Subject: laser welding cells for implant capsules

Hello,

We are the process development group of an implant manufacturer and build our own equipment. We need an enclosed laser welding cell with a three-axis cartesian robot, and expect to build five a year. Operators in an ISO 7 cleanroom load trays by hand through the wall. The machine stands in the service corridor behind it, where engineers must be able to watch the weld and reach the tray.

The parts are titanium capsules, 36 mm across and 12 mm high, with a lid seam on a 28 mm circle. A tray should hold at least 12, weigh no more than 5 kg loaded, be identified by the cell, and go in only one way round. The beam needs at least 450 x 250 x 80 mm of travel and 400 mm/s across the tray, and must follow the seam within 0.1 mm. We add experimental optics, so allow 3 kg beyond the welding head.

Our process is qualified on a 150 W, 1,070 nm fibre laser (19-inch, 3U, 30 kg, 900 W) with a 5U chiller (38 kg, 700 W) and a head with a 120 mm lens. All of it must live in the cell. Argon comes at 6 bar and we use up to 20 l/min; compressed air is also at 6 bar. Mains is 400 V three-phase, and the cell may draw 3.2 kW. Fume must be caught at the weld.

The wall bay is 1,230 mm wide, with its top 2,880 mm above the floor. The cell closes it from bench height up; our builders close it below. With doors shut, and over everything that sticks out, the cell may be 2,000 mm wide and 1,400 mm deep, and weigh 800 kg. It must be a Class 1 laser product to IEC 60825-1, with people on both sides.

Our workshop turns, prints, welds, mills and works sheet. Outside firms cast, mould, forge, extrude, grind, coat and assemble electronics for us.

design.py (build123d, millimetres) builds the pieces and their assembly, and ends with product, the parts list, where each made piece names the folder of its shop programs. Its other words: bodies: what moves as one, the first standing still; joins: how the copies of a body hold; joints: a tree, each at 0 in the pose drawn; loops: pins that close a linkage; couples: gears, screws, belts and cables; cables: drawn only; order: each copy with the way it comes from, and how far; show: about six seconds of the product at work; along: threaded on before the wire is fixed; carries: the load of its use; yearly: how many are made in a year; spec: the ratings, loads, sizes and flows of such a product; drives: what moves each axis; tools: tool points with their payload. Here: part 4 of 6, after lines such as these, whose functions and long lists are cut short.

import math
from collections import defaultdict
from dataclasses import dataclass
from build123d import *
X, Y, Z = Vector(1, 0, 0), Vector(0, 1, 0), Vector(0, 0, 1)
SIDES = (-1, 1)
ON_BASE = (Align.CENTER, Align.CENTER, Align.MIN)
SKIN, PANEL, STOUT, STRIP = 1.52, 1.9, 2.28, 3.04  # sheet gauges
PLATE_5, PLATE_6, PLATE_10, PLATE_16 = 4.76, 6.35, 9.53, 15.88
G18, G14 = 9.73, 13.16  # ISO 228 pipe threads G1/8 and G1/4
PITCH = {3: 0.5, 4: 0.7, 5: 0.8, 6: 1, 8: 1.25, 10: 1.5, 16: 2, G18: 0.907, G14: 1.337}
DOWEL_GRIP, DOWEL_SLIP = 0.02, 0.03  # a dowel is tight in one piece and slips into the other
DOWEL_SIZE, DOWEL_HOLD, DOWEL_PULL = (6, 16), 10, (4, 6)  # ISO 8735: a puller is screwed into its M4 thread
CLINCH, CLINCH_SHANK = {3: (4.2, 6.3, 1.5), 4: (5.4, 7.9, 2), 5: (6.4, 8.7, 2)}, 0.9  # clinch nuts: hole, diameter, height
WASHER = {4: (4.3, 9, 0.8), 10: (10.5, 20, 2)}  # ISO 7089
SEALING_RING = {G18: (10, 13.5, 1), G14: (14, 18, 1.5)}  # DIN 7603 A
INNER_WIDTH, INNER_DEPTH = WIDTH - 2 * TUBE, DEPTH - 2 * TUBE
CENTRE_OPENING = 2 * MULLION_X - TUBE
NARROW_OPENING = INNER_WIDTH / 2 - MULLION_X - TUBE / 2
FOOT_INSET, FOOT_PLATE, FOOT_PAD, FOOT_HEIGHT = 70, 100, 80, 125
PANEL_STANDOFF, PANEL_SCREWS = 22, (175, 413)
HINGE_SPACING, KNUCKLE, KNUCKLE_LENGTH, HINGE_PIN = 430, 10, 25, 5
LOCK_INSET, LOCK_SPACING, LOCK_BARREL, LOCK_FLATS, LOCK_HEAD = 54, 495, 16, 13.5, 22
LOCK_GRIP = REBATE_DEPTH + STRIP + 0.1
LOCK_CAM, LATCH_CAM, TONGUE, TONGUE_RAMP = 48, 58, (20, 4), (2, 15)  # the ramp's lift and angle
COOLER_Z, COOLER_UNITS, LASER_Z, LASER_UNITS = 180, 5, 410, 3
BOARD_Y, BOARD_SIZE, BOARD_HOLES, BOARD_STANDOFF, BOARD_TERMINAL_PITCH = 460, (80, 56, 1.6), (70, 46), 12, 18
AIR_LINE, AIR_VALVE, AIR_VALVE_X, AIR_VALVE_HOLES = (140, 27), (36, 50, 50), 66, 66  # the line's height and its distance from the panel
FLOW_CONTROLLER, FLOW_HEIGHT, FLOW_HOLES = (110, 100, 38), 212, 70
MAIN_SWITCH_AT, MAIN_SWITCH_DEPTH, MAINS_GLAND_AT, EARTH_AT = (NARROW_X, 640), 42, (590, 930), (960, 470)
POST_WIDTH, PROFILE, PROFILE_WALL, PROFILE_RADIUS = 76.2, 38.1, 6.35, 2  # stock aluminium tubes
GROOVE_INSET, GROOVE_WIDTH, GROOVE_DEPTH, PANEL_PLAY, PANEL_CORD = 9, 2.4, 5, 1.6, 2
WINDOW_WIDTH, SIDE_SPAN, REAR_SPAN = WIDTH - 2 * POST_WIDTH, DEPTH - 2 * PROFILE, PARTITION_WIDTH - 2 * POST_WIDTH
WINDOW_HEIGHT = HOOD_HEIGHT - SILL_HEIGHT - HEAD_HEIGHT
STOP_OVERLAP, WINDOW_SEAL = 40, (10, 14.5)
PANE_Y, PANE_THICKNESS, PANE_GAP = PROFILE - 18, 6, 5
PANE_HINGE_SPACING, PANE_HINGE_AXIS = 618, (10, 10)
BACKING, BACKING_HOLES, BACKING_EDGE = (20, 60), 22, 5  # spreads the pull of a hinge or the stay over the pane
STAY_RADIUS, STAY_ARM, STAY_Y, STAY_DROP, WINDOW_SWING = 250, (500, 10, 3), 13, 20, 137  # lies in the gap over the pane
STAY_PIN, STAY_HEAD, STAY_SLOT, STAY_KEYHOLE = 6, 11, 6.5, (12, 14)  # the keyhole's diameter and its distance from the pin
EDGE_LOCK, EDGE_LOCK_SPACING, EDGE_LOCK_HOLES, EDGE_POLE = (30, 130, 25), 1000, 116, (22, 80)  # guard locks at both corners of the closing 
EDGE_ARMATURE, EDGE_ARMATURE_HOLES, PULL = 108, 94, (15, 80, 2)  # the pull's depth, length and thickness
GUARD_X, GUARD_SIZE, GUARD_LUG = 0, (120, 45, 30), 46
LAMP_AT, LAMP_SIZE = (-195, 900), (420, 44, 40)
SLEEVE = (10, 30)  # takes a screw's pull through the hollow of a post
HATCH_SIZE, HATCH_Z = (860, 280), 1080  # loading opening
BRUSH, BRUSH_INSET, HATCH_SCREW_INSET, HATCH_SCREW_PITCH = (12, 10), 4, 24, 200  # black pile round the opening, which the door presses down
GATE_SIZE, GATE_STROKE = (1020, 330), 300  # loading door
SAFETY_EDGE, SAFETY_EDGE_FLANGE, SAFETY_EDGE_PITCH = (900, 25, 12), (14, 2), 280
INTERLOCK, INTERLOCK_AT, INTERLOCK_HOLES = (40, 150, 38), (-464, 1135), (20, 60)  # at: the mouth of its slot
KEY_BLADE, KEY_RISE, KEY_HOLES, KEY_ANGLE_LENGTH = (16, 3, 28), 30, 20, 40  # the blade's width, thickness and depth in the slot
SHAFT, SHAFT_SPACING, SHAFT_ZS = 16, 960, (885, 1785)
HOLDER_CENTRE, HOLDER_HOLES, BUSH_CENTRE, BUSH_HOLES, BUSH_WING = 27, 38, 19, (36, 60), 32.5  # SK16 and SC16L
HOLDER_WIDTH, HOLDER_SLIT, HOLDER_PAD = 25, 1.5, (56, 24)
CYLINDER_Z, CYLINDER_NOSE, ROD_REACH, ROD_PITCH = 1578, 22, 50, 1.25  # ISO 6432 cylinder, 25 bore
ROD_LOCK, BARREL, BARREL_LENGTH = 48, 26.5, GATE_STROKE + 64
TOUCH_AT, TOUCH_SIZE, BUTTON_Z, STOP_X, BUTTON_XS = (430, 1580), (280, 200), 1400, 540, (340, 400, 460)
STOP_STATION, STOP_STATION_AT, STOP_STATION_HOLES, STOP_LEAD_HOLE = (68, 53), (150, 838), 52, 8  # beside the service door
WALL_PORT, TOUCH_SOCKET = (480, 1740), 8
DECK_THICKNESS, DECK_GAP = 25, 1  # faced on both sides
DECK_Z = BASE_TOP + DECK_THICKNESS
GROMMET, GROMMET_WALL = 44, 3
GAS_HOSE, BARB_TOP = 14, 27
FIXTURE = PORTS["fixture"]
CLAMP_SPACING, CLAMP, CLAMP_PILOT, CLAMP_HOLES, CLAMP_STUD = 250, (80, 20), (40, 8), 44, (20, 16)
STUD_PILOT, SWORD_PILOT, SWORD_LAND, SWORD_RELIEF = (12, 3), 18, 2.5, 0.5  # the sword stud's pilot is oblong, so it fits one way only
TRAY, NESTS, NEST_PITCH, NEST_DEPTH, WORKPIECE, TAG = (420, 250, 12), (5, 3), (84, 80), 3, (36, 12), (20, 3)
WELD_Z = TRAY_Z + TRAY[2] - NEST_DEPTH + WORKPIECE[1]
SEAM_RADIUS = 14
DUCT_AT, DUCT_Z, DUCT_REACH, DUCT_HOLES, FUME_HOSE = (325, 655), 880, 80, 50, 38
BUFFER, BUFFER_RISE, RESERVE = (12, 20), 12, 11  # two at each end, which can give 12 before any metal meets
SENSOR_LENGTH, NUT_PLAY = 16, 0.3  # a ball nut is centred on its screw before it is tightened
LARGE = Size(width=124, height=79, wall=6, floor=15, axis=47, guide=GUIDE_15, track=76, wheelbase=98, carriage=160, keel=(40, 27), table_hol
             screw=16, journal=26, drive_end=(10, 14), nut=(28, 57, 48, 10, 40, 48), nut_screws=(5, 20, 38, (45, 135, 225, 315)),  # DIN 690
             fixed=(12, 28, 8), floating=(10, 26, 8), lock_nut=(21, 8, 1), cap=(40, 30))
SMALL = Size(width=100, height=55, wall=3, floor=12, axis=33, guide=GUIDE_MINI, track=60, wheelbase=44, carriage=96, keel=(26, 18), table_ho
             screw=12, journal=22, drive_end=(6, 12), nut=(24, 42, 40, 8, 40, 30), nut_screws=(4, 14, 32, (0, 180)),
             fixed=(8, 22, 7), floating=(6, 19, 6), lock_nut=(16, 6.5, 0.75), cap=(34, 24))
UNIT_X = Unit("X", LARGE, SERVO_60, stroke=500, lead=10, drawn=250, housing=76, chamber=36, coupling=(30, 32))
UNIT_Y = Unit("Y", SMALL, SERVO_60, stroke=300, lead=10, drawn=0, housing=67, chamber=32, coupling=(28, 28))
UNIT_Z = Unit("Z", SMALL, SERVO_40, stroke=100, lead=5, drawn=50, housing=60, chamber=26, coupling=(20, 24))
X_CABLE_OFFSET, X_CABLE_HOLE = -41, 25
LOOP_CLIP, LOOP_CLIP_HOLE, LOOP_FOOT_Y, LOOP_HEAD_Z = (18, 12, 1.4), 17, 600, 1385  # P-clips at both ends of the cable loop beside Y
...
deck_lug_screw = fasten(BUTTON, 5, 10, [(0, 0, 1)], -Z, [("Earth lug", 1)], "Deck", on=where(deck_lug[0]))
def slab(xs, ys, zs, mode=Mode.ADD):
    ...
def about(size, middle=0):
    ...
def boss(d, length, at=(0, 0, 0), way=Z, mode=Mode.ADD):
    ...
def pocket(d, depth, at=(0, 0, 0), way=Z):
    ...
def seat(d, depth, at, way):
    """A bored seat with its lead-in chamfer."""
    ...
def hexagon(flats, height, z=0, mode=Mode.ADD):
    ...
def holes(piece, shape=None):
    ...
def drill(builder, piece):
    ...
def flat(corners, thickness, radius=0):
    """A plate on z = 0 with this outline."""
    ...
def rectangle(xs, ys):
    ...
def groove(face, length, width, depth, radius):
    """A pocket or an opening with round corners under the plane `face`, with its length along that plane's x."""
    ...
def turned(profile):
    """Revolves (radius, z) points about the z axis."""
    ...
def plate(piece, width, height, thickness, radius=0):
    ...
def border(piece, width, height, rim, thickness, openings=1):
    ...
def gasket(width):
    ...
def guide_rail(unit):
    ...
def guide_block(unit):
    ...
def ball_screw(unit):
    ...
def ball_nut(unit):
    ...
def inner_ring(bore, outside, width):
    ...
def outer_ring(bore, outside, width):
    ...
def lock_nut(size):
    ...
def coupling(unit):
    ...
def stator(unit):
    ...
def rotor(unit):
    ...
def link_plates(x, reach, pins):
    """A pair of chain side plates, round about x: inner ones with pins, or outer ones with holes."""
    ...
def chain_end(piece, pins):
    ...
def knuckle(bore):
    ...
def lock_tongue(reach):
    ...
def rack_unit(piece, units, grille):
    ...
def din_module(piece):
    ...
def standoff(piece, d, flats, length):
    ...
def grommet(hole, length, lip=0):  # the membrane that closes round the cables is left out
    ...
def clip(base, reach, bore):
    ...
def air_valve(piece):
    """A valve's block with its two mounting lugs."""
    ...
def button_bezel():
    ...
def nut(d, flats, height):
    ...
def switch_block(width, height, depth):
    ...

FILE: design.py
def make_filter_regulator():
    with BuildPart() as part:
        slab(about(84), about(24), (0, 4))
        slab(about(46), about(46), (0, 50))
        boss(36, 90, (0, 0, 27), -Y)
        boss(30, 60, (0, 0, 27), Y)
        boss(38, 66)
        drill(part, "Filter regulator")
    return part.part


def make_shut_off_valve():
    with BuildPart() as part:
        add(air_valve("Shut-off valve"))
        boss(30, AIR_VALVE[2] + 8)
        slab(about(8), about(30), (AIR_VALVE[2], AIR_VALVE[2] + 24))
        pocket(7, 8, (-4, 0, AIR_VALVE[2] + 16), X)  # takes a padlock
    return part.part


def make_dump_valve():
    with BuildPart() as part:
        add(air_valve("Dump valve"))
        slab(about(30), about(36), (AIR_VALVE[2], AIR_VALVE[2] + 32))  # solenoids, silencer and pressure switch
    return part.part


def make_argon_flow_controller():
    return plate("Argon flow controller", *FLOW_CONTROLLER, 4)


def make_pressure_switch():
    with BuildPart() as part:
        slab(about(52), about(48), (3, SWITCH_LENGTH))
        fillet(part.edges(), 3)
        hexagon(22, 3)
        boss(G14, 9, way=-Z)
        boss(12, 10, (0, 0, SWITCH_LENGTH))  # M12 connector, IEC 61076-2-101
    return part.part


def make_sensor_plug():
    with BuildPart() as part:
        turned([(6, 0), (8, 0), (8, 13), (7, 13), (7, 26), (4, PLUG_LENGTH), (0, PLUG_LENGTH), (0, 12), (6, 12)])
    return part.part


def make_pressure_gauge():
    with BuildPart() as part:
        turned([(0, -7), (G18 / 2, -7), (G18 / 2, 4), (20, 4), (20, 29), (19, 30), (16, 30), (16, 28), (0, 28)])
        hexagon(14, 4)
    return part.part


def make_hose_fitting():
    with BuildPart() as part:
        hexagon(14, 5)
        turned([(0, 5), (4, 5), *[(r, z) for z in range(7, BARB_TOP, 5) for r in (4, 4.5)], (3.7, BARB_TOP), (0, BARB_TOP)])
        boss(G18, 7, way=-Z)
        Hole(3)
    return part.part


def make_ear_clamp():
    with BuildPart() as part:
        boss(GAS_HOSE + 1.2, 7)
        slab(about(5), (0, GAS_HOSE / 2 + 3), (0, 7))
        Hole(GAS_HOSE / 2)
    return part.part


def make_bulkhead_fitting():
    with BuildPart() as part:
        hexagon(14, 4)
        boss(13, 20)
        boss(12, 18, (0, 0, 13), X)
        boss(G18, 12, way=-Z)
    return part.part


def make_zero_point_clamp():
    with BuildPart() as part:
        boss(*CLAMP)
        chamfer(part.edges().sort_by(Axis.Z)[-1], 1)
        boss(CLAMP_PILOT[0] - 0.02, CLAMP_PILOT[1], way=-Z)
        seat(CLAMP_STUD[0], CLAMP_STUD[1] + 1, (0, 0, CLAMP[1]), -Z)
        drill(part, "Zero point clamp")
    return part.part


def tray_stud(piece, sword):
    r, length = CLAMP_STUD[0] / 2 - (0.01 if sword else 0.005), CLAMP_STUD[1]
    with BuildPart() as part:
        turned([(0, -length), (r - 2, -length), (r, 2 - length), (r, -11), (r - 2.5, -9), (r - 2.5, -7), (r, -5), (r, 0), (0, 0)])
        if sword:  # relieved but for two lands across the line of the studs, so it only stops the tray from turning
            with BuildSketch():
                Circle(r - SWORD_RELIEF)
                Rectangle(SWORD_LAND, 3 * r)
            extrude(amount=-length, mode=Mode.INTERSECT)
            with BuildSketch():
                SlotOverall(SWORD_PILOT, STUD_PILOT[0] - 0.01)
            extrude(amount=STUD_PILOT[1])
        else:
            boss(STUD_PILOT[0] - 0.01, STUD_PILOT[1])
        drill(part, piece)
    return part.part


def make_rfid_reader():
    with BuildPart() as part:
        flat(rectangle(about(40), about(32)), CLAMP[1] - 4, 3)
        flat(rectangle(about(66), about(32)), 4, 3)
        drill(part, "RFID reader")
    return part.part


def make_rfid_tag():
    with BuildPart() as part:
        boss(TAG[0] - 0.2, TAG[1])
    return part.part


def make_workpiece():  # a capsule whose lid is welded round its edge
    r, height = WORKPIECE[0] / 2 - 0.1, WORKPIECE[1]
    with BuildPart() as part:
        turned([(0, 0), (r, 0), (r, height - 2), (r - 1, height - 1), (SEAM_RADIUS, height - 1), (SEAM_RADIUS, height), (0, height)])
    return part.part


def make_duct_elbow():
    rise, radius = DUCT_Z - DECK_Z, FUME_HOSE
    with BuildPart() as part:
        flat(rectangle(about(DUCT_HOLES + 16), about(DUCT_HOLES + 16)), 3, 8)
        boss(FUME_HOSE, DECK_THICKNESS + 20, way=-Z)
        Hole(FUME_HOSE / 2 - 1.5)
        with BuildLine(Plane.XZ) as path:
            FilletPolyline((0, 3), (0, rise), (DUCT_REACH, rise), radius=radius)
        with BuildSketch(Plane.XY.offset(3)):
            Circle(FUME_HOSE / 2)
            Circle(FUME_HOSE / 2 - 1.5, mode=Mode.SUBTRACT)
        sweep(path=path.line)
        drill(part, "Duct elbow")
    return part.part


def make_grease_plug():
    with BuildPart() as part:
        boss(12, 2.5)
        fillet(part.edges().sort_by(Axis.Z)[-1], 1.5)
        boss(6, SMALL.wall, way=-Z)
        hexagon(3, 2.5, mode=Mode.SUBTRACT)
    return part.part


def make_buffer():
    with BuildPart() as part:
        boss(*BUFFER)
        fillet(part.edges().sort_by(Axis.Z)[-1], 1.5)
        boss(4, 6, way=-Z)
    return part.part


def limit_switch(size):
    with BuildPart() as part:
        hexagon(13, 4)
        boss(8, SENSOR_LENGTH, (0, 0, -size.wall))
    return part.part


def make_sensor_distributor():
    with BuildPart() as part:
        flat(rectangle(about(24), about(60)), 3, 3)
        flat(rectangle(about(24), about(42)), 16, 3)
        drill(part, "Sensor distributor")
    return part.part


def make_welding_head():
    with BuildPart() as part:
        Box(*HEAD_BLOCK)
        chamfer(part.edges().filter_by(Axis.Z), 3)
        boss(42, HEAD_Z - LENS_Z, way=-Z)  # focusing optics
        boss(30, COLLIMATOR_Z - HEAD_Z)  # collimator
        boss(36, 12, (0, 0, HEAD_BLOCK[2] / 2 + 10))  # focus ring
        pocket(30, 6, (0, 0, LENS_Z - HEAD_Z))
        pocket(12, 14, (0, 0, COLLIMATOR_Z - HEAD_Z), -Z)
        Hole(4)
        pocket(CAMERA_MOUNT[0], 5, (0, HEAD_BLOCK[1] / 2, CAMERA_Z - HEAD_Z), -Y)
        drill(part, "Welding head")
        slip = DOWEL_SIZE[0] + DOWEL_SLIP  # the upper dowel enters a short slot
        groove(Plane((0, -HEAD_BLOCK[1] / 2, HEAD_HOLES[1] / 2), x_dir=Z, z_dir=-Y), slip + 1, slip, 8, slip / 2)
    return part.part


def make_seam_camera():
    (side, length), (mount, tube_length) = CAMERA, CAMERA_MOUNT
    with BuildPart() as part:
        slab(about(side), about(side), (tube_length, tube_length + length))
        fillet(part.edges().filter_by(Axis.Z), 2)
        boss(side - 1, tube_length)
        boss(mount, 4, way=-Z)
    return part.part


def make_cover_glass():  # in its threaded ring
    with BuildPart() as part:
        boss(30, 4)
        boss(38, 3, way=-Z)
    return part.part


def make_fibre_plug():
    length = FIBRE_PLUG_Z - COLLIMATOR_Z
    with BuildPart() as part:
        turned([(0, -12), (6, -12), (6, 0), (11, 0), (11, 16), (8, 16), (8, 80), (9, 80), (9, 105), (7, 105), (5, length), (0, length)])
    return part.part


def make_gas_throttle():
    with BuildPart() as part:
        Box(*VALVE)
        fillet(part.edges().filter_by(Axis.Y), 3)
        pocket(NOZZLE_TUBE[0], NOZZLE_SOCKET, (0, 0, -VALVE[2] / 2))
        Hole(2)
        drill(part, "Gas throttle")
    return part.part


def make_chain_link():
    with BuildPart() as part:
        link_plates(0, LINK_PITCH / 2 + 7, pins=False)
        link_plates(LINK_PITCH, -LINK_PITCH / 2 - 7, pins=True)
        for s in SIDES:
            slab(about(14, LINK_PITCH / 2), about(2, s * (LINK_WIDTH / 2 - LINK_PLATE)), about(LINK_HEIGHT))
            slab(about(20, LINK_PITCH / 2), about(LINK_WIDTH - 4 * LINK_PLATE), (s * LINK_HEIGHT / 2, s * (LINK_HEIGHT / 2 - 2)))  # crossbars
    return part.part


def make_cable_clamp():
    with BuildPart() as part:
        Box(*CABLE_CLAMP, align=ON_BASE)
        for lane, d in LANES.values():
            pocket(d, CABLE_CLAMP[0], (-CABLE_CLAMP[0] / 2, lane, LINK_HEIGHT / 2 - LINK_PLATE), X)
        drill(part, "Cable clamp")
    return part.part


def make_panel_gasket():
    with BuildPart() as part:
        slab(about(PANEL), about(SIDE_SPAN), (-PANEL_CORD, 0))
    return part.part


def make_cabin_lamp():
    length, width, height = LAMP_SIZE
    with BuildPart() as part:
        slab(about(length), about(width), (0, height))
        fillet(part.edges().filter_by(Axis.X).group_by(Axis.Z)[-1], width / 2 - 2)
        drill(part, "Cabin lamp")
    return part.part


def make_cable_tie():
    with BuildPart() as part:
        with BuildSketch():
            SlotOverall(22, 14)
            SlotOverall(16, 8, mode=Mode.SUBTRACT)
        extrude(amount=9, both=True)
        slab(about(8), (6, 12), about(18))
    return part.part


def make_window_pane():
    return plate("Window pane", WINDOW_WIDTH - 2 * PANE_GAP, WINDOW_HEIGHT - 2 * PANE_GAP, PANE_THICKNESS, 3)


def make_window_hinge_frame_leaf():
    back = -PANE_HINGE_AXIS[0]
    with BuildPart() as part:
        slab((back, back + 3), (-6, 9), about(58))
        for s in SIDES:
            boss(KNUCKLE, 9, (0, 0, s * 7.1), Z * s)
            slab((back, 0), about(6), (s * 7.1, s * 16.1))
        boss(HINGE_PIN, 20, (0, 0, -10))
        drill(part, "Window hinge frame leaf")
    return part.part


def make_window_hinge_pane_leaf():
    face = PANE_Y - PANE_HINGE_AXIS[1]
    with BuildPart() as part:
        boss(KNUCKLE, 14, (0, 0, -7))
        slab((0, 12), (-1, face - 5), about(14))
        slab((8, 21), (face - 6, face), about(34))
        Hole(HINGE_PIN / 2 + 0.05)
        drill(part, "Window hinge pane leaf")
    return part.part


def make_guard_switch():
    width, height, depth = GUARD_SIZE
    with BuildPart() as part:
        flat(rectangle(about(width), about(height)), depth, 3)
        slab(about(60), (0, GUARD_LUG + 8), (0, 3))
        with GridLocations(44, 0, 2, 1):  # seams between sensor and magnet
            Box(3, height, 3, mode=Mode.SUBTRACT)
        boss(15, 22, (-width / 2, 0, depth / 2), -X)
        drill(part, "Guard switch")
    return part.part


def make_touch_panel():
    with BuildPart() as part:
        flat(rectangle(about(TOUCH_SIZE[0]), about(TOUCH_SIZE[1])), 32, 8)
        slab(about(TOUCH_SIZE[0] - 40), about(TOUCH_SIZE[1] - 40), (31, 32), Mode.SUBTRACT)
        boss(16, TOUCH_SOCKET, way=-Z)
        pocket(12, TOUCH_SOCKET, way=-Z)
        drill(part, "Touch panel")
    return part.part


def make_emergency_stop():
    with BuildPart() as part:
        boss(40, 19, (0, 0, 20))
        fillet(part.edges().sort_by(Axis.Z)[-1], 9)
        boss(18, 20)
        button_bezel()
    return part.part


def make_push_button():
    with BuildPart() as part:
        button_bezel()
        boss(23, 13)
    return part.part


def make_linear_bush():
    with BuildPart() as part:
        slab(about(50), about(85), (0, BUSH_WING))
        slab(about(26), about(85), (0, 38.5))
        pocket(SHAFT + 0.1, 85, (0, -42.5, BUSH_CENTRE), Y)
        drill(part, "Linear bush")
    return part.part


def make_guide_shaft():
    with BuildPart() as part:
        boss(SHAFT, SHAFT_ZS[1] - SHAFT_ZS[0] + 16)
        chamfer(part.edges().filter_by(GeomType.CIRCLE), 1)
    return part.part


def make_shaft_holder():
    with BuildPart() as part:
        slab(about(48), about(16), (0, 8))
        slab(about(HOLDER_WIDTH), about(16), (0, 44))
        pocket(SHAFT, 16, (0, -8, HOLDER_CENTRE), Y)
        slab(about(HOLDER_SLIT), about(16), (HOLDER_CENTRE, 44), Mode.SUBTRACT)
        drill(part, "Shaft holder")
    return part.part

def make_door_cylinder_barrel():
    with BuildPart() as part:
        slab(about(32), about(32), (-ROD_LOCK, 0))  # rod lock
        boss(26, 56, (0, 0, -ROD_LOCK / 2), Y)  # its spring and release piston
        boss(BARREL, BARREL_LENGTH, (0, 0, -ROD_LOCK), -Z)
        for z in (-ROD_LOCK - 17, -ROD_LOCK - BARREL_LENGTH):
            boss(30, 17, (0, 0, z))
            boss(12, 24, (0, 0, z + 8.5), X)  # push-in fitting
        boss(CYLINDER_NOSE, 22)
        pocket(10.1, ROD_LOCK + 40, (0, 0, 22), -Z)
        pocket(25, GATE_STROKE + 20, (0, 0, -ROD_LOCK - 17), -Z)
    return part.part


def make_door_cylinder_rod():
    with BuildPart() as part:
        boss(10, GATE_STROKE + ROD_LOCK + 17 + ROD_REACH, (0, 0, ROD_REACH), -Z)
        boss(24.9, 20, (0, 0, -GATE_STROKE - ROD_LOCK - 17), -Z)
    return part.part


def make_cylinder_switch():
    with BuildPart() as part:
        boss(BARREL + 2, 10, (0, 0, -5))
        slab((0, BARREL / 2 + 10), about(8), about(24))
        Hole(BARREL / 2)
    return part.part


def make_safety_edge():
    (length, height, thickness), (lap, web) = SAFETY_EDGE, SAFETY_EDGE_FLANGE
    with BuildPart() as part:
        slab(about(length), (-height, 0), (-PLATE_6, thickness - PLATE_6))
        fillet(part.edges().filter_by(Axis.X).group_by(Axis.Y)[0], thickness / 2 - 1)
        slab(about(length), (4 - height, -4), (2 - PLATE_6, thickness - PLATE_6 - 2), Mode.SUBTRACT)
        slab(about(length), (0, lap), (0, web))
        drill(part, "Safety edge")
    return part.part


def make_door_interlock():
    width, height, depth = INTERLOCK
    with BuildPart() as part:
        flat(rectangle(about(width), (-height, 0)), depth, 3)
        slab(about(KEY_BLADE[0] + 3), (-KEY_BLADE[2] - 3, 0), about(KEY_BLADE[1] + 3, depth / 2), Mode.SUBTRACT)
        boss(18, 15, (0, -height, depth / 2), -Y)  # cable gland
        drill(part, "Door interlock")
    return part.part


def make_interlock_key():
    (width, thickness, depth), reach = KEY_BLADE, KEY_PLACE.position.X - INTERLOCK_AT[0]
    with BuildPart() as part:
        flat(rectangle((-KEY_RISE, KEY_HOLES / 2 + 7), about(width)), thickness, 3)
        slab((3 - KEY_RISE, 12 - KEY_RISE), about(8), (0, reach + width / 2))
        slab((-KEY_RISE - depth, 3 - KEY_RISE), about(thickness), about(width, reach))
        slab(about(8, 10 - KEY_RISE - depth), about(thickness), about(8, reach), Mode.SUBTRACT)  # the bolt drops into this eye
        drill(part, "Interlock key")
    return part.part


def washer(bore, d, thickness):
    with BuildPart() as part:
        boss(d, thickness)
        Hole(bore / 2)
    return part.part


def clinch_nut(d):
    with BuildPart() as part:
        boss(*CLINCH[d][1:])
        boss(CLINCH[d][0], CLINCH_SHANK, way=-Z)
        Hole(d / 2)
    return part.part


def make_earth_stud():
    with BuildPart() as part:
        boss(13, 1)
        boss(5, 10)
    return part.part


def make_loop_clip():
    d, width, band = LOOP_CLIP
    ring, bend, end = (d + band) / 2, 1 + band / 2, LOOP_CLIP_HOLE + width / 2
    eye, upper = ring + band / 2, CLIP_LEGS[1] - band / 2
    fall = math.degrees(math.asin((eye - upper - bend) / (ring + bend)))
    knee = (ring + bend) * math.cos(math.radians(fall))
    with BuildPart() as part:
        with BuildLine(Plane.XZ) as path:
            Line((end, band / 2), (0, band / 2))
            CenterArc((0, eye), ring, -90, -270 - fall)
            CenterArc((knee, upper + bend), bend, 180 - fall, 90 + fall)
            Line((knee, upper), (end, upper))
        with BuildSketch(Plane((end, 0, band / 2), x_dir=Y, z_dir=-X)):
            Rectangle(width, band)
        sweep(path=path.line)
        pocket(5.3, CLIP_LEGS[1], (LOOP_CLIP_HOLE, 0))
        fillet(part.edges().filter_by(Axis.Z).group_by(Axis.X)[-1], 0.4 * width)
    return part.part


def make_edge_lock():
    with BuildPart() as part:
        flat(rectangle(about(EDGE_LOCK[0]), about(EDGE_LOCK[1])), EDGE_LOCK[2], 3)
        flat(rectangle(about(EDGE_POLE[0]), about(EDGE_POLE[1])), -STRIP, 2)
        drill(part, "Edge lock")
    return part.part


def make_edge_armature():
    return plate("Edge armature", EDGE_POLE[0], EDGE_ARMATURE, EDGE_GAP - PULL[2], 2)


def make_stay_bracket():
    face, top = PANE_Y - STAY_Y, -STAY_ARM[2] - 1.2
    with BuildPart() as part:
        slab(about(BACKING_HOLES + 12), (face - 6, face), (-STAY_DROP - 6, -PANE_GAP))
        boss(STAY_ARM[1], 8, (0, 0, top), -Z)
        boss(HINGE_PIN, STAY_ARM[2] + 0.2, (0, 0, top))
        drill(part, "Stay bracket")
    return part.part


def make_stay_arm():
    length, width, thickness = STAY_ARM
    with BuildPart() as part:
        with BuildSketch(Plane.XY.offset(-1)):
            with Locations((length / 2, 0)):
                SlotCenterToCenter(length, width)
        extrude(amount=-thickness)
        pocket(HINGE_PIN + 0.1, thickness + 1, way=-Z)
        boss(STAY_PIN, PROFILE_WALL + 2, (length, 0, -1))
        boss(STAY_HEAD, 2, (length, 0, PROFILE_WALL + 0.1))
    return part.part


def make_stop_station():
    side, depth = STOP_STATION
    with BuildPart() as part:
        boss(40, 19, (0, 0, depth + 20))
        fillet(part.edges().sort_by(Axis.Z)[-1], 9)
        boss(22, depth + 20)
        flat(rectangle(about(side), about(side)), depth, 6)
        for p in grid(STOP_STATION_HOLES, 0):
            pocket(10, depth, (*p, 3))
        drill(part, "Stop station")
    return part.part


def make_pane_strike():  # lies under the armature, reaches round the pane's edge, and ends in a pull for four fingers
    (depth, length, thickness), edge = PULL, EDGE_POLE[0] / 2
    with BuildPart() as part:
        slab((edge, edge + thickness), about(length), (-PANE_BACK, thickness))
        slab((edge - depth, edge), about(length), (-PANE_BACK, thickness - PANE_BACK))
        fillet(part.edges().filter_by(Axis.Y).group_by(Axis.X)[-1].sort_by(Axis.Z)[0], thickness)
        slab((-edge, edge), about(EDGE_ARMATURE), (0, thickness))
        drill(part, "Pane strike")
    return part.part


def make_nut_m16():
    return nut(16, 24, 14.8)


def make_clinch_nut_m5():
    return clinch_nut(5)


def make_centre_gasket():
    return gasket(CENTRE_OPENING)


def make_narrow_gasket():
    return gasket(NARROW_OPENING)


def make_side_gasket():
    return gasket(INNER_DEPTH / 2)


def make_standoff():
    return standoff("Standoff", 5, 8, PANEL_STANDOFF)


def make_hinge_frame_knuckle():
    return knuckle(HINGE_PIN)


def make_hinge_door_knuckle():
    return knuckle(HINGE_PIN + 0.1)


def make_barrel_nut():
    return nut(LOCK_BARREL, 19, 2.5)


def make_latch_tongue():
    return lock_tongue(LATCH_CAM)


def make_lock_tongue():
    return lock_tongue(LOCK_CAM)


def make_cooler():
    return rack_unit("Cooler", COOLER_UNITS, 16)


def make_laser_source():
    return rack_unit("Laser source", LASER_UNITS, 8)


def make_main_switch_block():
    return switch_block(56, 56, MAIN_SWITCH_DEPTH)


def make_gland_nut():
    return nut(20, 24, 3)


def make_plc():
    return din_module("PLC")


def make_safety_controller():
    return din_module("Safety controller")


def make_network_switch():
    return din_module("Network switch")


def make_fuse_module():
    return din_module("Fuse module")


def make_power_supply():
    return din_module("Power supply")


def make_terminal_row():
    return din_module("Terminal row")


def make_contactor():
    return din_module("Contactor")


def make_earth_bar():
    return din_module("Earth bar")


def make_circuit_breaker():
    return din_module("Circuit breaker")


def make_board_standoff():
    return standoff("Board standoff", 3, 5.5, BOARD_STANDOFF)


def make_clinch_nut_m3():
    return clinch_nut(3)


def make_wall_grommet():
    return grommet(GROMMET, STOUT, lip=1.5)


def make_deck_grommet():
    return grommet(GROMMET, 20)


def make_washer_m10():
    return washer(*WASHER[10])


def make_nut_m10():
    return nut(10, 16, 8.4)


def make_tray_stud():
    return tray_stud("Tray stud", sword=False)


def make_tray_sword_stud():
    return tray_stud("Tray sword stud", sword=True)


def make_clinch_nut_m4():
    return clinch_nut(4)


def make_x_rail():
    return guide_rail(UNIT_X)


def make_x_guide_block():
    return guide_block(UNIT_X)


def make_x_thrust_bearing_outer_ring():
    return outer_ring(*LARGE.fixed)


def make_x_thrust_bearing_inner_ring():
    return inner_ring(*LARGE.fixed)


def make_x_ball_screw():
    return ball_screw(UNIT_X)


def make_x_ball_nut():
    return ball_nut(UNIT_X)


def make_x_lock_nut():
    return lock_nut(LARGE)


def make_x_coupling():
    return coupling(UNIT_X)


def make_x_motor_stator():
    return stator(UNIT_X)


def make_x_motor_rotor():
    return rotor(UNIT_X)


def make_x_floating_bearing_outer_ring():
    return outer_ring(*LARGE.floating)


def make_x_floating_bearing_inner_ring():
    return inner_ring(*LARGE.floating)


def make_x_limit_switch():
    return limit_switch(LARGE)


def make_y_rail():
    return guide_rail(UNIT_Y)


def make_y_guide_block():
    return guide_block(UNIT_Y)


def make_slide_thrust_bearing_outer_ring():
    return outer_ring(*SMALL.fixed)


def make_slide_thrust_bearing_inner_ring():
    return inner_ring(*SMALL.fixed)


def make_y_ball_screw():
    return ball_screw(UNIT_Y)


def make_y_ball_nut():
    return ball_nut(UNIT_Y)


def make_slide_lock_nut():
    return lock_nut(SMALL)


def make_y_coupling():
    return coupling(UNIT_Y)


def make_y_motor_stator():
    return stator(UNIT_Y)


def make_y_motor_rotor():
    return rotor(UNIT_Y)


def make_slide_floating_bearing_outer_ring():
    return outer_ring(*SMALL.floating)


def make_slide_floating_bearing_inner_ring():
    return inner_ring(*SMALL.floating)


def make_slide_limit_switch():
    return limit_switch(SMALL)


def make_z_rail():
    return guide_rail(UNIT_Z)


def make_z_guide_block():
    return guide_block(UNIT_Z)


def make_z_ball_screw():
    return ball_screw(UNIT_Z)


def make_z_ball_nut():
    return ball_nut(UNIT_Z)


def make_z_coupling():
    return coupling(UNIT_Z)


def make_z_motor_stator():
    return stator(UNIT_Z)


def make_z_motor_rotor():
    return rotor(UNIT_Z)


def make_cover_grommet():
    return grommet(X_CABLE_HOLE, SKIN, lip=1.5)


def make_bulkhead_nut():
    return nut(G18, 14, 4)


def make_nut_m5():
    return nut(5, 8, 4.7)


def make_hose_clip():
    return clip(20, HOSE_CLIP_REACH, 6.5)


def make_chain_fixed_end():
    return chain_end("Chain fixed end", pins=True)


def make_chain_moving_end():
    return chain_end("Chain moving end", pins=False)


def make_wall_clip():
    return clip(28, WALL_CLIP_REACH, 16)


def make_window_seal():
    return border("Window seal", WINDOW_WIDTH - 2 * (STOP_OVERLAP - WINDOW_SEAL[0]), WINDOW_HEIGHT, *WINDOW_SEAL)


def make_window_armature():
    return plate("Window armature", 70, 32, PROFILE - PANE_BACK, 3)


def make_post_sleeve():
    return washer(5.3, *SLEEVE)


def make_stop_contact_block():
    return make_contact_block()


def make_contact_block():
    return switch_block(30, 38, 45)


def make_washer_m4():
    return washer(*WASHER[4])


def make_cylinder_nut():
    return nut(CYLINDER_NOSE, 27, 8)


def make_rod_nut():
    return nut(10, 16, 5)


def make_hatch_brush():
    return border("Hatch brush", *[side + 2 * (BRUSH_INSET + BRUSH[0]) for side in HATCH_SIZE], *BRUSH)


def make_sealing_ring_10():
    return washer(*SEALING_RING[G18])


def make_sealing_ring_14():
    return washer(*SEALING_RING[G14])


def make_drive_breaker():
    return din_module("Drive breaker")


def make_branch_breaker():
    return din_module("Branch breaker")

def copies(piece, shape):
    return [at * shape for at in AT[piece]]


# ---------------------------------------------------------------- bill of pieces
STAINLESS, ALUMINIUM, SHEET_ALUMINIUM, EXTRUDED = "stainless steel 304", "aluminium 6061-T6", "aluminium 5052-H32", "aluminium 6063-T6"
MADE = {  # material and finish: pieces
    (STAINLESS, "brushed stainless steel"): [
        "Base post", "Base long tube", "Base cross tube", "Deck bearer", "Mullion", "Foot plate", "Floor sheet", "Back sheet",
        "Vent sheet", "Vent rebate", "Centre rebate", "Narrow rebate", "Side rebate", "Centre door", "Side door", "Narrow panel", "Switch panel", "Rack left upright", "Rack right upright",
        "Rack rear upright", "Rack ledge", "Tray receiver", "Receiver pillar", "Low cover", "Chain shelf", "X bearing cap", "Slide bearing cap", "Side panel",
        "Stop strip", "Closing strip", "Roof", "Rear wall", "Partition upright", "Partition cross tube", "Partition cap", "Fascia", "Chain driver",
        "Back cover", "Guide pin", "Fume pickup", "Pickup holder", "Pane backing", "Partition left upright", "Partition shoe", "Hatch rail", "Hatch jamb", "Operator plate"],
    (ALUMINIUM, "anodised aluminium"): [
        "Deck", "Saddle", "Adjusting block", "Tray", "X carriage", "Slide carriage", "X drive housing", "Y drive housing", "Z drive housing",
        "X end block", "Slide end block", "X table", "Y table", "Z upright", "Head plate"],
    (EXTRUDED, "anodised aluminium"): [
        "X body", "Y body", "Z body", "Hinge post", "Closing post", "Rear post", "Partition corner post", "Partition inner post", "Front sill", "Front header", "Side sill",
        "Side header", "Rear sill", "Rear header", "Roof beam", "Corner angle", "Cleat", "Cylinder bracket", "Door lug", "Left sill", "Partition header", "Y beam", "Key bracket"],
    (SHEET_ALUMINIUM, "anodised aluminium"): ["Holder pad"],
    (SHEET_ALUMINIUM, "dark grey anodised aluminium"): ["X cover", "X motor cover", "X end cover", "Y cover", "Z cover", "Hose arm"],
    (SHEET_ALUMINIUM, "#8c8c8e paint"): ["Upper panel"],
    (SHEET_ALUMINIUM, "black anodised aluminium"): ["Manifold mount", "Loading door"],
    (ALUMINIUM, "black anodised aluminium"): ["Gas manifold"],
    ("mild steel S235", "#70747a paint"): ["Bracket foot", "Bracket gusset", "Bracket web", "Bracket top"],
    ("galvanised steel DX51D", "zinc steel"): ["Electrical plate", "Gas panel"],
    ("copper", "copper"): ["Gas nozzle"],
    ("FR4", "green plastic"): ["Brake board"],
}
PIECES = {piece: {"folder": piece.lower().replace(" ", "_"), "material": material, "finish": finish} for (material, finish), pieces in MADE.items() for piece in pieces}
PIECES.update({piece: {"bought": name, "material": "stainless steel A2", "finish": "stainless steel"} for piece, name in
               {**FASTENERS, **{f"Nut M{d}": f"ISO4032 M{d}" for d in (5, 10, 16)}, **{f"Washer M{d}": f"ISO7089 M{d}" for d in WASHER},
                "Rod nut": f"ISO4035 M10x{ROD_PITCH}"}.items()})
PIECES.update({f"Clinch nut M{d}": {"bought": f"CLINCH M{d}", "material": "stainless steel 420", "finish": "stainless steel"} for d in CLINCH})  # harder than the sheet


def thread(d, start, end, pitch=None, male=True):
    return {"male": male, "d": d, "pitch": pitch or PITCH[d], "from": [0, 0, start], "to": [0, 0, end]}


def tapped(piece):
    return [{"male": False, "d": b.d, "pitch": b.pitch, "from": b.at, "to": digits(Vector(b.at) + Vector(b.way) * b.depth)} for b in holes(piece) if b.pitch]


def buy(piece, name, material, finish, grams, *threads, **words):
    threads = [*threads, *tapped(piece)]
    PIECES[piece] = {"bought": name, "material": material, "finish": finish, "grams": grams, **({"threads": threads} if threads else {}), **words}


PIECES["Bracket top"]["threads"] = tapped("Bracket top")  # they take studs that also carry a nut

BRIGHT, BLACK, GREY, YELLOW, BLUE, PALE = "stainless steel", "black plastic", "light grey plastic", "#e3bd12 plastic", "#4a66d8 plastic", "#cfcfcb plastic"
buy("Levelling foot", "stainless levelling foot M16 x 90, base 80, 800 kg", STAINLESS, BRIGHT, 620, thread(16, 36, FOOT_HEIGHT))
for piece, metres in (("Centre gasket", 2.6), ("Narrow gasket", 1.7), ("Side gasket", 2.2)):
    buy(piece, f"self-adhesive soft EPDM foam strip 14 x 4, 5 kPa at a quarter squeezed, {metres} m", "foam", "black rubber", round(7 * metres))
buy("Window seal", "self-adhesive hollow EPDM door seal 10 x 14.5, 4.7 m", "rubber EPDM", "#55565a rubber", 120)
buy("Hatch brush", "self-adhesive black pile light seal with a centre fin, flame retardant, 12 x 10, 2.4 m", "felt", "black fabric", 50)
buy("Dowel 6x16", "hardened dowel pin ISO 8735 6 x 16 with an M4 pulling thread", "steel", "ground steel", 3)
for bore, outside, thickness in SEALING_RING.values():
    buy(f"Sealing ring {bore}", f"soft copper sealing washer DIN 7603 A {bore} x {outside} x {thickness}", "copper", "copper", round(0.007 * (outside ** 2 - bore ** 2) * thickness, 1))
buy("Standoff", "hexagon standoff M5 x 22, male and female", STAINLESS, BRIGHT, 9, thread(5, 0, -6))
buy("Post sleeve", "stainless spacer sleeve 10 x 5.3 x 30", STAINLESS, BRIGHT, 13)
buy("Board standoff", "hexagon standoff M3 x 12, male and female", "brass", "nickel", 2, thread(3, 0, -6))
for piece, grams in (("Hinge frame knuckle", 28), ("Hinge door knuckle", 28), ("Hinge pin", 8)):
    buy(piece, "stainless weld-on cabinet hinge 10 x 50 with loose pin, 18 kg a pair", STAINLESS, BRIGHT, grams)
for kind, name, grams in (("Lock", "quarter-turn cam lock 16 x 26, cam 48", 25), ("Latch", "quarter-turn dish latch 88, cam 58", 190)):
    buy(f"{kind} housing", name, STAINLESS, "chrome", grams, thread(LOCK_BARREL, 0, 26, 1))
    buy(f"{kind} spindle", name, STAINLESS, "chrome", grams, thread(6, LOCK_GRIP, LOCK_GRIP + TONGUE[1] + 5))
    buy(f"{kind} tongue", name, STAINLESS, BRIGHT, 20, thread(6, 0, TONGUE[1] + 5, male=False))
buy("Barrel nut", "hex lock nut M16x1, 19 across flats, 2.5 high", "brass", "nickel", 3, thread(LOCK_BARREL, 0, 2.5, 1, False))
buy("Laser source", "QCW fibre laser 150 W 1070 nm, 19 inch 3U, 230 V 900 W, with interlock input", "steel", "light grey paint", 30000)
buy("Cooler", "water chiller 19 inch 5U, 230 V 700 W, with pump and flow switch", "steel", "light grey paint", 38000)
buy("Fume filter", "laser fume extractor with prefilter, carbon and HEPA stages, 80 m3/h, with a flow monitor contact, 230 V 300 W", "steel", "light grey paint", 22000)
buy("Cabinet fan", "axial fan 225 x 225 x 80, 230 V 64 W, 935 m3/h, with thermal cut-out and two finger guards", "aluminium", "black paint", 2200)
buy("Main switch knob", "lockable main switch 400 V 32 A, 3-pole, plate 64 x 64", "PA6", "red plastic", 60, thread(22, 0, -14, 1))
buy("Main switch block", "lockable main switch 400 V 32 A, 3-pole, plate 64 x 64", "PA6", BLACK, 160, thread(22, -SKIN, -16, 1, False))
buy("Mains gland", "nylon cable gland M20 with dome nut, for cables of 7 to 13", "PA6", BLACK, 10, thread(20, 0, -9, 1.5))
buy("Gland nut", "hex lock nut M20x1.5, 24 across flats, 3 high", "brass", "nickel", 5, thread(20, 0, 3, 1.5, False))
buy("Servo drive", "servo drive 230 V 400 W, 3 A rated 9 A peak, with 24 V control supply, safe torque off and encoder input", "aluminium", "dark grey plastic", 1100)
buy("DIN rail", "DIN rail TH35 x 7.5, 400 long", "steel", "zinc steel", 130)
for piece, name, grams in (("PLC", "PLC with motion control and 32 I/O, 24 V 15 W", 600),
                           ("Safety controller", "two-channel safety controller with Ethernet and a safety edge input, 24 V 5 W", 450),
                           ("Network switch", "Ethernet switch, 8 ports with power over Ethernet, 24 V 30 W", 300), ("Power supply", "DIN rail power supply 24 V 240 W, 10 A", 1000),
                           ("Fuse module", "electronic fuse module 24 V, 8 channels of 4 A", 300), ("Earth bar", "earth terminal block 12 x 4 mm2", 90),
                           ("Terminal row", "three-tier terminal blocks 12 x 4 mm2 for line, neutral and earth, 32 A", 180), ("Contactor", "contactor 3-pole 400 V 18 A, coil 24 V with suppressor", 380),
                           ("Circuit breaker", "circuit breaker 3-pole 400 V C16 A", 340), ("Drive breaker", "circuit breaker 1-pole 230 V C10 A", 115),
                           ("Branch breaker", "circuit breaker 1-pole 230 V C6 A", 115)):
    buy(piece, name, "PC", GREY, grams)
buy("Earth lug", "serrated earth ring lug M5 for 2.5 mm2", "copper", "tin", 2)
buy("Earth stud", "stainless earthing stud M5 x 10 with a 13 mm weld flange", STAINLESS, BRIGHT, 2.5, thread(5, 2, 10))
buy("Valve terminal", "valve terminal, 5 solenoid valves 24 V 1 W, for door, rod lock, clamps, cross jet and argon", "aluminium", "aluminium", 700)
buy("Filter regulator", "filter regulator G1/4 with gauge, 10 bar", "aluminium", "aluminium", 350)
buy("Shut-off valve", "lockable shut-off and venting valve G1/4, 10 bar", "aluminium", "aluminium", 220)
buy("Dump valve", "two-channel safety dump valve G1/4 with soft start and pressure switch, 24 V 3 W", "aluminium", "aluminium", 380)
buy("Argon flow controller", "mass flow controller for argon, 0.5 to 25 l/min, 10 bar, with flow signal, 24 V 4 W", "aluminium", "aluminium", 700)
buy("Deck grommet", "membrane cable grommet for a 44 mm hole, 20 long", "rubber EPDM", "black rubber", 13)
buy("Wall grommet", "membrane cable grommet for a 44 mm hole, 2 mm panel", "rubber EPDM", "black rubber", 7)
buy("Cover grommet", "membrane cable grommet for a 25 mm hole, 1.5 mm panel", "rubber EPDM", "black rubber", 2)
buy("Panel gasket", "self-adhesive EPDM strip 2 x 2, 1 m", "rubber EPDM", "black rubber", 5)
buy("Cable clamp", "split strain relief clamp for four cables", "PA6", BLACK, 12)
buy("Pressure switch", "electronic pressure switch G1/4, 0 to 10 bar, 24 V, M12 connector", "PBT", YELLOW, 190, thread(G14, 0, -9), thread(12, SWITCH_LENGTH, SWITCH_LENGTH + 10, 1))
buy("Sensor plug", "M12 plug, 4-pole, A-coded", "PA6", BLACK, 14, thread(12, 0, 12, 1, False))
buy("Pressure gauge", "back entry pressure gauge 40 mm, G1/8, 10 bar", STAINLESS, "chrome", 70, thread(G18, 0, -7), inside=BLACK)
buy("Hose fitting", "hose barb fitting G1/8, hose 8 mm, straight, brass", "brass", "nickel", 13, thread(G18, 0, -7))
buy("Ear clamp", "ear clip for a 14 mm hose", STAINLESS, BRIGHT, 2)
buy("Bulkhead nut", "hex lock nut G1/8, 14 across flats, 4 high", "brass", "nickel", 3, thread(G18, 0, 4, male=False))
buy("Bulkhead fitting", "push-in bulkhead elbow G1/8 for 6 mm tube", "PBT", BLUE, 12, thread(G18, 0, -12))
buy("Zero point clamp", "zero-point clamping module 80, spring locked 5 kN, air released, with clamp sensor", "stainless steel 420", "ground steel", 720)
for piece, form in (("Tray stud", "centring stud 20, pilot 12"), ("Tray sword stud", "sword stud 20, key pilot 12 x 18")):
    buy(piece, f"zero-point {form}, for an M6 screw", "stainless steel 420", "ground steel", 27)
buy("RFID reader", "RFID read head 13.56 MHz, 24 V", "PBT", BLACK, 50)
buy("RFID tag", "RFID tag 20 x 3, on-metal", "epoxy", BLACK, 2)
buy("Workpiece", "implant capsule 36 x 12", "titanium grade 2", BRIGHT, 20, prop=True)
buy("Duct elbow", "flanged hose elbow 38 mm, 90 degrees", STAINLESS, BRIGHT, 220)
buy("Grease plug", "screw plug M6 x 3, head 12, for the lubrication port", STAINLESS, BRIGHT, 2.5, thread(6, 0, -SMALL.wall))
buy("Buffer", "polyurethane buffer 12 x 20, 90 Shore A, M4 stud", "rubber", "black rubber", 4, thread(4, 0, -6))
for unit, motor, grams in ((UNIT_X, "400 W 1.27 N m", 1300), (UNIT_Y, "400 W 1.27 N m", 1300), (UNIT_Z, "100 W 0.32 N m, spring brake 24 V 0.32 N m", 700)):
    name, size, guide = unit.name, unit.size, unit.size.guide
    rail = f"profile rail and carriage {guide.name}, {rail_length(unit)} long"
    screw = f"ball screw and nut {size.screw} x {unit.lead}, thread {unit.thread} long"
    motor = f"AC servo motor, flange {unit.servo.flange}, 230 V 3000 rpm {motor}, multi-turn absolute encoder"
    buy(f"{name} rail", rail, "bearing steel", "ground steel", round(guide.grams[0] * rail_length(unit)))
    buy(f"{name} guide block", rail, "bearing steel", "ground steel", guide.grams[1])
    buy(f"{name} ball screw", screw, "bearing steel", "ground steel", round(0.0058 * size.screw ** 2 * unit.thread), thread(size.fixed[0], -2 * size.fixed[2], -size.journal, size.lock_nut[2]))
    buy(f"{name} ball nut", screw, "bearing steel", "ground steel", 240 if size is LARGE else 130)
    buy(f"{name} motor stator", motor, "aluminium", "black paint", round(0.7 * grams))
    buy(f"{name} motor rotor", motor, "steel", "ground steel", round(0.3 * grams))
    buy(f"{name} coupling", f"bellows coupling with clamp hubs {unit.coupling[0]} x {unit.coupling[1]}, bores {size.drive_end[0]} and {unit.servo.shaft[0]}",
        "aluminium", "aluminium", unit.coupling[0])
for kind, size, thrust, floating, grams, lead in (("X", LARGE, 7001, 6000, 20, "side"), ("Slide", SMALL, 708, 626, 10, "end")):
    for ring, share in (("inner", 0.3), ("outer", 0.7)):
        buy(f"{kind} thrust bearing {ring} ring", f"angular contact ball bearing {thrust}, sealed", "bearing steel", "ground steel", share * grams)
        PIECES[f"{kind} floating bearing {ring} ring"] = {"bought": f"BEARING {floating}"}
    buy(f"{kind} lock nut", f"precision lock nut M{size.fixed[0]} x {size.lock_nut[2]}", "steel", "blackened steel", grams / 2, thread(size.fixed[0], 0, *size.lock_nut[1:], False))
    buy(f"{kind} limit switch", f"inductive proximity sensor M8 x {SENSOR_LENGTH}, {lead} lead, 24 V, normally closed", STAINLESS, BRIGHT, 8, thread(8, 0, -size.wall, 1))
buy("Sensor distributor", "sensor distributor box, 4 inputs, 24 V", "PBT", BLACK, 40)
buy("Welding head", "laser welding head with collimator, 120 mm lens and camera port", "aluminium", "black anodised aluminium", 1400,
    thread(30, LENS_Z - HEAD_Z, LENS_Z - HEAD_Z + 6, 0.75, False),
    thread(12, COLLIMATOR_Z - HEAD_Z, COLLIMATOR_Z - HEAD_Z - 14, 1, False),
    {"male": False, "d": CAMERA_MOUNT[0], "pitch": C_MOUNT_PITCH, "from": [0, HEAD_BLOCK[1] / 2, CAMERA_Z - HEAD_Z], "to": [0, HEAD_BLOCK[1] / 2 - 5, CAMERA_Z - HEAD_Z]})
buy("Seam camera", "C-mount camera 29 x 29 with tube lens, 3 W over Ethernet", "aluminium", "aluminium", 110, thread(CAMERA_MOUNT[0], 0, -4, C_MOUNT_PITCH))
buy("Cover glass", "protective window 30 mm in a threaded ring", "glass", "clear", 15, thread(30, 0, 4, 0.75))
buy("Fibre plug", "laser fibre connector with bend guard", STAINLESS, BRIGHT, 180, thread(12, 0, -12, 1))
buy("Gas throttle", "shielding gas throttle with push-in ports", "PBT", BLACK, 30)
buy("Hose clip", "self-adhesive tube clip 6 mm", "PA6", BLACK, 2)
buy("Wall clip", "self-adhesive standoff cable clip 16 mm", "PA6", "#3f7580 plastic", 6)
buy("Loop clip", "nylon P-clip 18 mm, 12 wide, M5, black", "PA6", BLACK, 2)
buy("Cable tie", "hook and loop cable tie 18 wide", "PA6", BLACK, 2)
for piece in ("Chain link", "Chain fixed end", "Chain moving end"):
    buy(piece, "cable chain 75 x 22, pitch 42, radius 55", "PA6", BLACK, 22)
buy("Cabin lamp", "LED machine lamp 420 long, 24 V 12 W", "PC", "white plastic", 450)
buy("Window pane", "laser protection window 6 mm, certified for 1070 nm, cut and drilled", "acrylic", "clear", 10100)
for piece in ("Window hinge frame leaf", "Window hinge pane leaf"):
    buy(piece, "stainless inset hinge for 6 mm panes, 25 kg a pair", STAINLESS, BRIGHT, 32)
buy("Edge lock", "slim coded safety switch with magnetic guard lock 500 N and a 30 N magnet catch, two channels, 24 V 6 W", "PBT", "dark grey plastic", 320)
buy("Edge armature", "coded armature for a slim magnetic guard lock, 10 thick", "steel", "nickel", 170)
for piece, grams in (("Stay bracket", 38), ("Stay arm", 122)):
    buy(piece, "concealed stainless door limiting stay, arm 500", STAINLESS, BRIGHT, grams)
buy("Stop station", "emergency stop 40 mm in a surface box, with twist release and two opening contacts, 24 V", "PC", "red plastic", 190)
buy("Pane strike", "screw-on edge pull 80 long for 6 mm panes", STAINLESS, BRIGHT, 90)
buy("Guard switch", "coded safety switch with magnetic guard lock 500 N, two channels, 24 V", "PBT", "dark grey plastic", 420)
buy("Window armature", "coded armature for a magnetic guard lock, 12 thick", "steel", "nickel", 120)
buy("Door interlock", "tongue interlock switch with a spring-locked, monitored bolt, 1300 N, two channels, 24 V 8 W", "PBT", "red plastic", 400)
buy("Interlock key", "cranked tongue actuator for an interlock switch", STAINLESS, BRIGHT, 60)
buy("Safety edge", "pressure-sensitive safety edge 25 x 12, 900 long, on its carrier, 8.2 kOhm", "rubber EPDM", "black rubber", 300)
buy("Touch panel", "touch panel 12 inch, 20 W over Ethernet, VESA 100", "aluminium", "dark grey plastic", 1900)
for knob, block, name, colour in (("Emergency stop", "Stop contact block", "emergency stop 40 mm with twist release and two opening contacts, 24 V", "red plastic"),
                                  ("Push button", "Contact block", "flush lit push button for a 22 mm hole, one closing contact, 24 V", "green plastic")):
    buy(knob, name, "PA6", colour, 30, thread(22, 0, -14, 1))
    buy(block, name, "PA6", BLACK, 30, thread(22, -SKIN, -16, 1, False))
buy("Linear bush", "housed linear ball bush 16, long", "aluminium", "aluminium", 370)
buy("Guide shaft", "hardened and ground shaft 16 h6, 916 long", "hardened shaft steel", "chrome", 1440)
buy("Shaft holder", "clamping shaft support SK16", "aluminium", "aluminium", 40)
DOOR_CYLINDER = "round air cylinder 25 x 300, magnetic piston, 295 N at 6 bar, with throttle elbows, a spring-applied rod lock of 350 N and two position switches 24 V"
buy("Door cylinder barrel", DOOR_CYLINDER, STAINLESS, BRIGHT, 520, thread(CYLINDER_NOSE, 0, 22, 1.5))
buy("Door cylinder rod", DOOR_CYLINDER, STAINLESS, "chrome", 290, thread(10, ROD_REACH - 22, ROD_REACH, ROD_PITCH))
buy("Cylinder switch", DOOR_CYLINDER, "PA6", BLACK, 10)
buy("Cylinder nut", "hex lock nut M22x1.5", "steel", "zinc steel", 18, thread(CYLINDER_NOSE, 0, 8, 1.5, False))


# ---------------------------------------------------------------- joins
def each(these, those, how):
    return [[a, b, how] for a in these for b in those]


def paired(these, those, how):
    return [[a, b, how] for a, b in zip(these, those)]


# The screws and nuts of the three axes and of the loading door are set with medium thread lock, which no join names
JOINS = [
    # TIG welds of base and partition, dressed and rebrushed; sheets and rebates are stitched to every tube that they touch, not only to those listed
    *each(long_rails[0::2], base_posts[:2] + mullions + rebates[:3], "weld"), *each(long_rails[1::2], base_posts[2:] + back_sheet, "weld"),
    *each(side_rails[0::2], base_posts[0::2] + vent_rebate, "weld"), *each(side_rails[1::2], base_posts[1::2] + rebates[3:], "weld"),
    *each(floor_bearers, long_rails[:2] + floor_sheet, "weld"), *each(side_rails[:2], floor_sheet, "weld"), *each(deck_bearers, long_rails[2:], "weld"),
    *paired(foot_plates, long_rails[:2] * 2, "weld"), *each(foot_plates[:2], side_rails[:1], "weld"), *each(foot_plates[2:], side_rails[1:2], "weld"),
    *each(floor_sheet, rack_fronts + rack_rears, "weld"), *paired(rack_ledges, rack_fronts * 2, "weld"), *paired(rack_ledges, rack_rears * 2, "weld"),
    *each(casing_uprights, casing_rails + fascia, "weld"), *each(hatch_jambs, casing_rails[2:], "weld"), *paired(shoes, [long_rails[3], base_posts[3]], "weld"),
    *each(pickup, pickup_holder, "weld"),
    *[[earth["stud"][0], earth["sheet"][0], "weld"] for earth in earths.values()],  # by capacitor discharge, which leaves the outer face unmarked
    *[[nut, sheet, "press"] for sheet, nuts in CLINCHED.items() for nut in nuts],
    *[[pin, piece, "press"] for piece, pins in DOWELLED.items() for pin in pins],
    *each(hatch_brush, rear_wall, "glue"), *each(lead_clips, axis_x["body"], "glue"),
    *paired(gaskets, rebates + rebates[-1:], "glue"), *each(window_seal, stop_strips + front_sill + front_header, "glue"), *each(wall_clips, side_panels[:1], "glue"),
    *each(hose_clip, head_plate, "glue"), *each(tray_tag, tray, "glue"), *paired(panel_cords, side_headers, "glue"),
    *each(grommets, deck, "press"), *each(wall_grommet, rear_wall, "press"), *each(supply_grommet, floor_sheet, "press"), *each(cover_grommet, x_covers[:1], "press"),
    *each(hose_grommet, low_cover, "press"),
    *[[module, min(din_rails, key=lambda rail: (where(rail).position - where(module).position).length), "snap"] for module in din_modules],
    *paired(tray_studs, clamps, "clamp"),  # springs lock the studs and air frees them; the tray is then lifted out through the loading door
    *each(workpieces, tray, "rests"), *paired(holders, shafts * 2, "clamp"),
]
for door in doors:
    JOINS += each(door["fixed"], [door["post"]], "weld") + each(door["moving"], door["leaf"], "weld")
for bracket in brackets:  # MAG fillet welds
    JOINS += each(bracket["gussets"], bracket["foot"] + bracket["web"] + bracket["top"], "weld")
for axis in axes:
    JOINS += each(axis["coupling"], axis["screw"] + axis["motor"][1:], "clamp") + each(axis["floating_bearing"][1:], axis["screw"], "press")

# ---------------------------------------------------------------- joints and drives
JOINTS, COUPLES, DRIVES = [], [], []


def joint(name, kind, on, moves, at, axis, span=None, **words):
    JOINTS.append({"name": name, "type": kind, "on": on, "moves": moves, "at": digits(at), "axis": digits(axis), **({"range": list(span)} if span else {}), **words})


# Thrust is 2 pi x torque x 0.88 / lead, and three times that at the motor's peak; speed is 3000 rpm x lead.
# These are the motors' own figures; the drives are set to half the rated torque on X and Y, and to the rated torque on Z.
for axis, way, thrust in ((axis_x, X, 700), (axis_y, Y, 700), (axis_z, Z, 350)):
    unit, along = axis["unit"], direction(axis["at"], X)
    sense, centre = round(along.dot(way)), point(axis["at"], unit.centre, 0, unit.size.axis)
    joint(unit.name, "slide", axis["fixed"], axis["moving"], centre, way, sorted((-sense * unit.drawn, sense * (unit.stroke - unit.drawn))))
    joint(axis["spindle"], "hinge", axis["fixed"], axis["spindle"], centre, along)
    COUPLES.append({"follows": axis["spindle"], "drive": unit.name, "ratio": -sense * 360 / unit.lead, "between": axis["screw"] + axis["nut"], "unit": True})
    DRIVES.append({"joint": unit.name, "by": axis["motor"], "rated": thrust, "peak": 3 * thrust, "speed": 50 * unit.lead, "brake": unit is UNIT_Z})
joint("loading door", "slide", "frame", "loading door", CYLINDER.position, Z, (0, GATE_STROKE))
# Air lifts the loading door, and it sinks by its weight against the throttle at 150 mm/s. The safety edge, a stop button or a loss of air sets its rod lock.
DRIVES.append({"joint": "loading door", "by": cylinder, "rated": 170, "peak": 247, "speed": 300, "brake": True})
DOOR_SWING = 180
joint("service door", "hinge", "frame", "service door", PANE_AXIS, -Z, (0, WINDOW_SWING), holds_by=edge_locks[:1] + edge_targets[:1])  # all three locks hold it
joint("door stay", "hinge", "service door", "door stay", STAY_PIVOT - Z * (1 + STAY_ARM[2] / 2), Z)
for door in doors:
    joint(door["name"], "hinge", "frame", door["name"], door["axis"], direction(door["at"], Y), (0, DOOR_SWING), after={lock["name"]: 90 for lock in door["locks"]})
    for lock, sense in zip(door["locks"], SIDES):
        joint(lock["name"], "hinge", door["name"], lock["name"], lock["at"].position, direction(lock["at"], Z) * sense, (0, 90))

CHAIN_HINGES = range(RESTING_LINKS, len(CHAIN_HEADINGS))
LINKS_IN_BEND, LINK_OVERBEND = 180 // LINK_BEND, 9


def link_bend(k, rolled=0):
    """The angle at pin k once the chain's bend has rolled on by so many links."""
    into_bend = k + rolled - LOWER_LINKS
    return LINK_BEND * max(0, min(1, into_bend + 1, LINKS_IN_BEND - into_bend))


for k in CHAIN_HINGES:
    joint(LINK_BODIES[k], "hinge", LINK_BODIES[k - 1], LINK_BODIES[k], CHAIN_PINS[k], Y, (-link_bend(k), LINK_BEND + LINK_OVERBEND - link_bend(k)), limp=True)


def over(x, y):
    """The beam over a point of the tray. X moves two link pitches for each link that the chain rolls; two pins amid the bend settle by themselves."""
    rolled = x / (2 * LINK_PITCH)
    bends = {LINK_BODIES[k]: round(link_bend(k, rolled) - link_bend(k), 2) for k in CHAIN_HINGES if k - LOWER_LINKS not in (1, 2)}
    return {"X": round(x, 2), "Y": round(FIXTURE[1] + y - FOCUS.Y, 2), **bends}


def weld(column, row):
    """Goes to a nest, lowers the focus onto the lid's edge, runs round the seam and lifts."""
    seam = [Vector(column * NEST_PITCH[0], row * NEST_PITCH[1]) - Y.rotate(Axis.Z, turn) * SEAM_RADIUS for turn in range(0, 361, 45)]
    return [{"move": over(seam[0].X, seam[0].Y), "seconds": 0.5}, {"move": {"Z": WELD_Z - FOCUS.Z}, "seconds": 0.4},
            *[{"move": over(p.X, p.Y), "seconds": 0.1, "steady": True} for p in seam[1:]], {"move": {"Z": 0}, "seconds": 0.3}]


SHOW = [{"move": {"loading door": GATE_STROKE, "Z": UNIT_Z.drawn}, "seconds": 1}, {"move": {"loading door": 0}, "seconds": 2},
        *weld(1, -1), *weld(2, 1), {"move": over(NEST_PITCH[0], 0), "seconds": 0.3}, {"move": over(0, 0), "seconds": 0.3}, *weld(-1, 0),
        {"move": over(0, FOCUS.Y - FIXTURE[1]), "seconds": 0.5}]


# ---------------------------------------------------------------- order of assembly
def put(names, way, travel=60):
    return [{"put": names, "from": digits(way), "travel": travel}]


def steer(names, *moves):
    """The moves count from its place outward."""
    return [{"put": names, "path": [digits(move) for move in moves]}]


def axially(names, travel=50, sense=1):
    """Each copy comes along its own axis, as a screw does."""
    ways = defaultdict(list)
    for name in names:
        ways[digits(direction(where(name), Z) * sense)].append(name)
    return [step for way, batch in ways.items() for step in put(batch, way, travel)]


def group(name, first, steps, way, travel, *further):
    arrival = steer([f"@{name}"], way * travel, *further) if further else put([f"@{name}"], way, travel)
    return [{"group": name, "steps": [{"put": first}, *steps]}, *arrival]


def with_nuts(sheets, way, travel=60):
    """Clinch nuts are pressed in on the bench, before their sheet is fitted."""
    return [step for sheet in sheets for step in group(f"{sheet} with nuts", [sheet], axially(CLINCHED[sheet], 15), way, travel)]


def earth_steps(name):
    return [step for role in ("stud", "lug", "nut") for step in axially(earths[name][role], 25)]


def unit_steps(axis):
    """A linear unit is built on its body, on the bench."""
    along, up, span = direction(axis["at"], X), direction(axis["at"], Z), axis["unit"].span
    name = axis["unit"].name
    bearings = [step for pair in axis["fixed_bearings"] for step in put(pair, along, 30)]
    return [
        *put(axis["rails"], up, 90), *axially(axis["rail_screws"]),
        *group(f"{name} runner", axis["carriage"], [*put(axis["blocks"], -up), *axially(axis["block_screws"])], along, span + 130),
        *group(f"{name} fixed bearing", axis["housing"], [*bearings, *axially(axis["cap"]), *axially(axis["cap_screws"]), *axially(axis["buffers"][:2])], up, 90),
        *axially(axis["housing_dowels"], sense=-1), *axially(axis["housing_screws"]),
        # The floating bearing is pressed on by its inner ring while the loose screw stands on its thrust shoulder in a sleeve.
        *group(f"{name} screw with bearing", axis["screw"] + axis["nut"], put(axis["floating_bearing"], along, 20), along, span + 60),
        *axially(axis["nut_screws"], 25), *axially(axis["lock_nut"], 70),
        *axially(axis["coupling"], 70), *put(axis["motor"], -along, 40), *axially(axis["motor_screws"], 20),
        *group(f"{name} far end", axis["end"], axially(axis["buffers"][2:]), along, 130),
        *axially(axis["end_dowels"], sense=-1), *axially(axis["end_screws"]), *axially(axis["sensors"]), *put(axis["cover"], up, 90), *axially(axis["cover_screws"])]


def cleat_steps(cleats):
    return [step for c in cleats for step in put(c["angle"], Z, 30) + axially(c["screws"], 14)]


def door_steps(door):
    out, locks = direction(door["at"], -Z), door["locks"]
    fittings = [step for lock in locks for step in put(lock["barrel"] + lock["plug"], out) + axially(lock["nut"])] + earth_steps(door["name"])
    return [*group(door["name"], door["leaf"], put(door["moving"], out) + fittings, direction(door["at"], X), 2.5, out * 80), *axially(door["pins"], 60),
            *steer([lock["cam"][0] for lock in locks], out * -40, Z * 700)]


ORDER = [
    {"put": base_posts}, *put(long_rails[:2], -Z), *put(side_rails[:2], -Z), *put(floor_bearers, Z), *with_nuts(floor_sheet, Z, 700),
    *with_nuts(rack_fronts, Z), *put(rack_rears, Z), *put(rack_ledges, Z, 30), *put(mullions, Z), *put(long_rails[2:], Z), *put(side_rails[2:], Z), *put(deck_bearers, Z),
    *put(foot_plates, -Z), *with_nuts(back_sheet, Y), *put(shoes, Y), *with_nuts(vent_rebate, -X),
    *axially(rebates[0::3], sense=-1), *with_nuts(rebates[1:3], -Y), *earth_steps("frame"),
    *[step for door in doors for step in put(door["fixed"], direction(door["at"], -Z))],
    *[step for k, (foot, lock) in enumerate(zip(feet, foot_nuts)) for step in group(f"foot {k + 1}", [foot], put([lock], Z), -Z, 50)],
    *axially(gaskets[:-1], sense=-1), *axially(gaskets[-1:], sense=-1),
    *axially(fan), *axially(fan_screws), *axially(mains_gland + supply_grommet),
    *group("controls", electric_plate, [*axially(CLINCHED[electric_plate[0]]), *put(servo_drives + din_rails + board_standoffs + earth_lug, X),
                                        *axially(gear_screws + earth_screw), *put(din_modules, X), *put(brake_board, X), *axially(board_screws)], X, 20, Z * 700),
    *axially(electric_screws), *put(fume_filter, Z, 700), *axially(filter_screws),
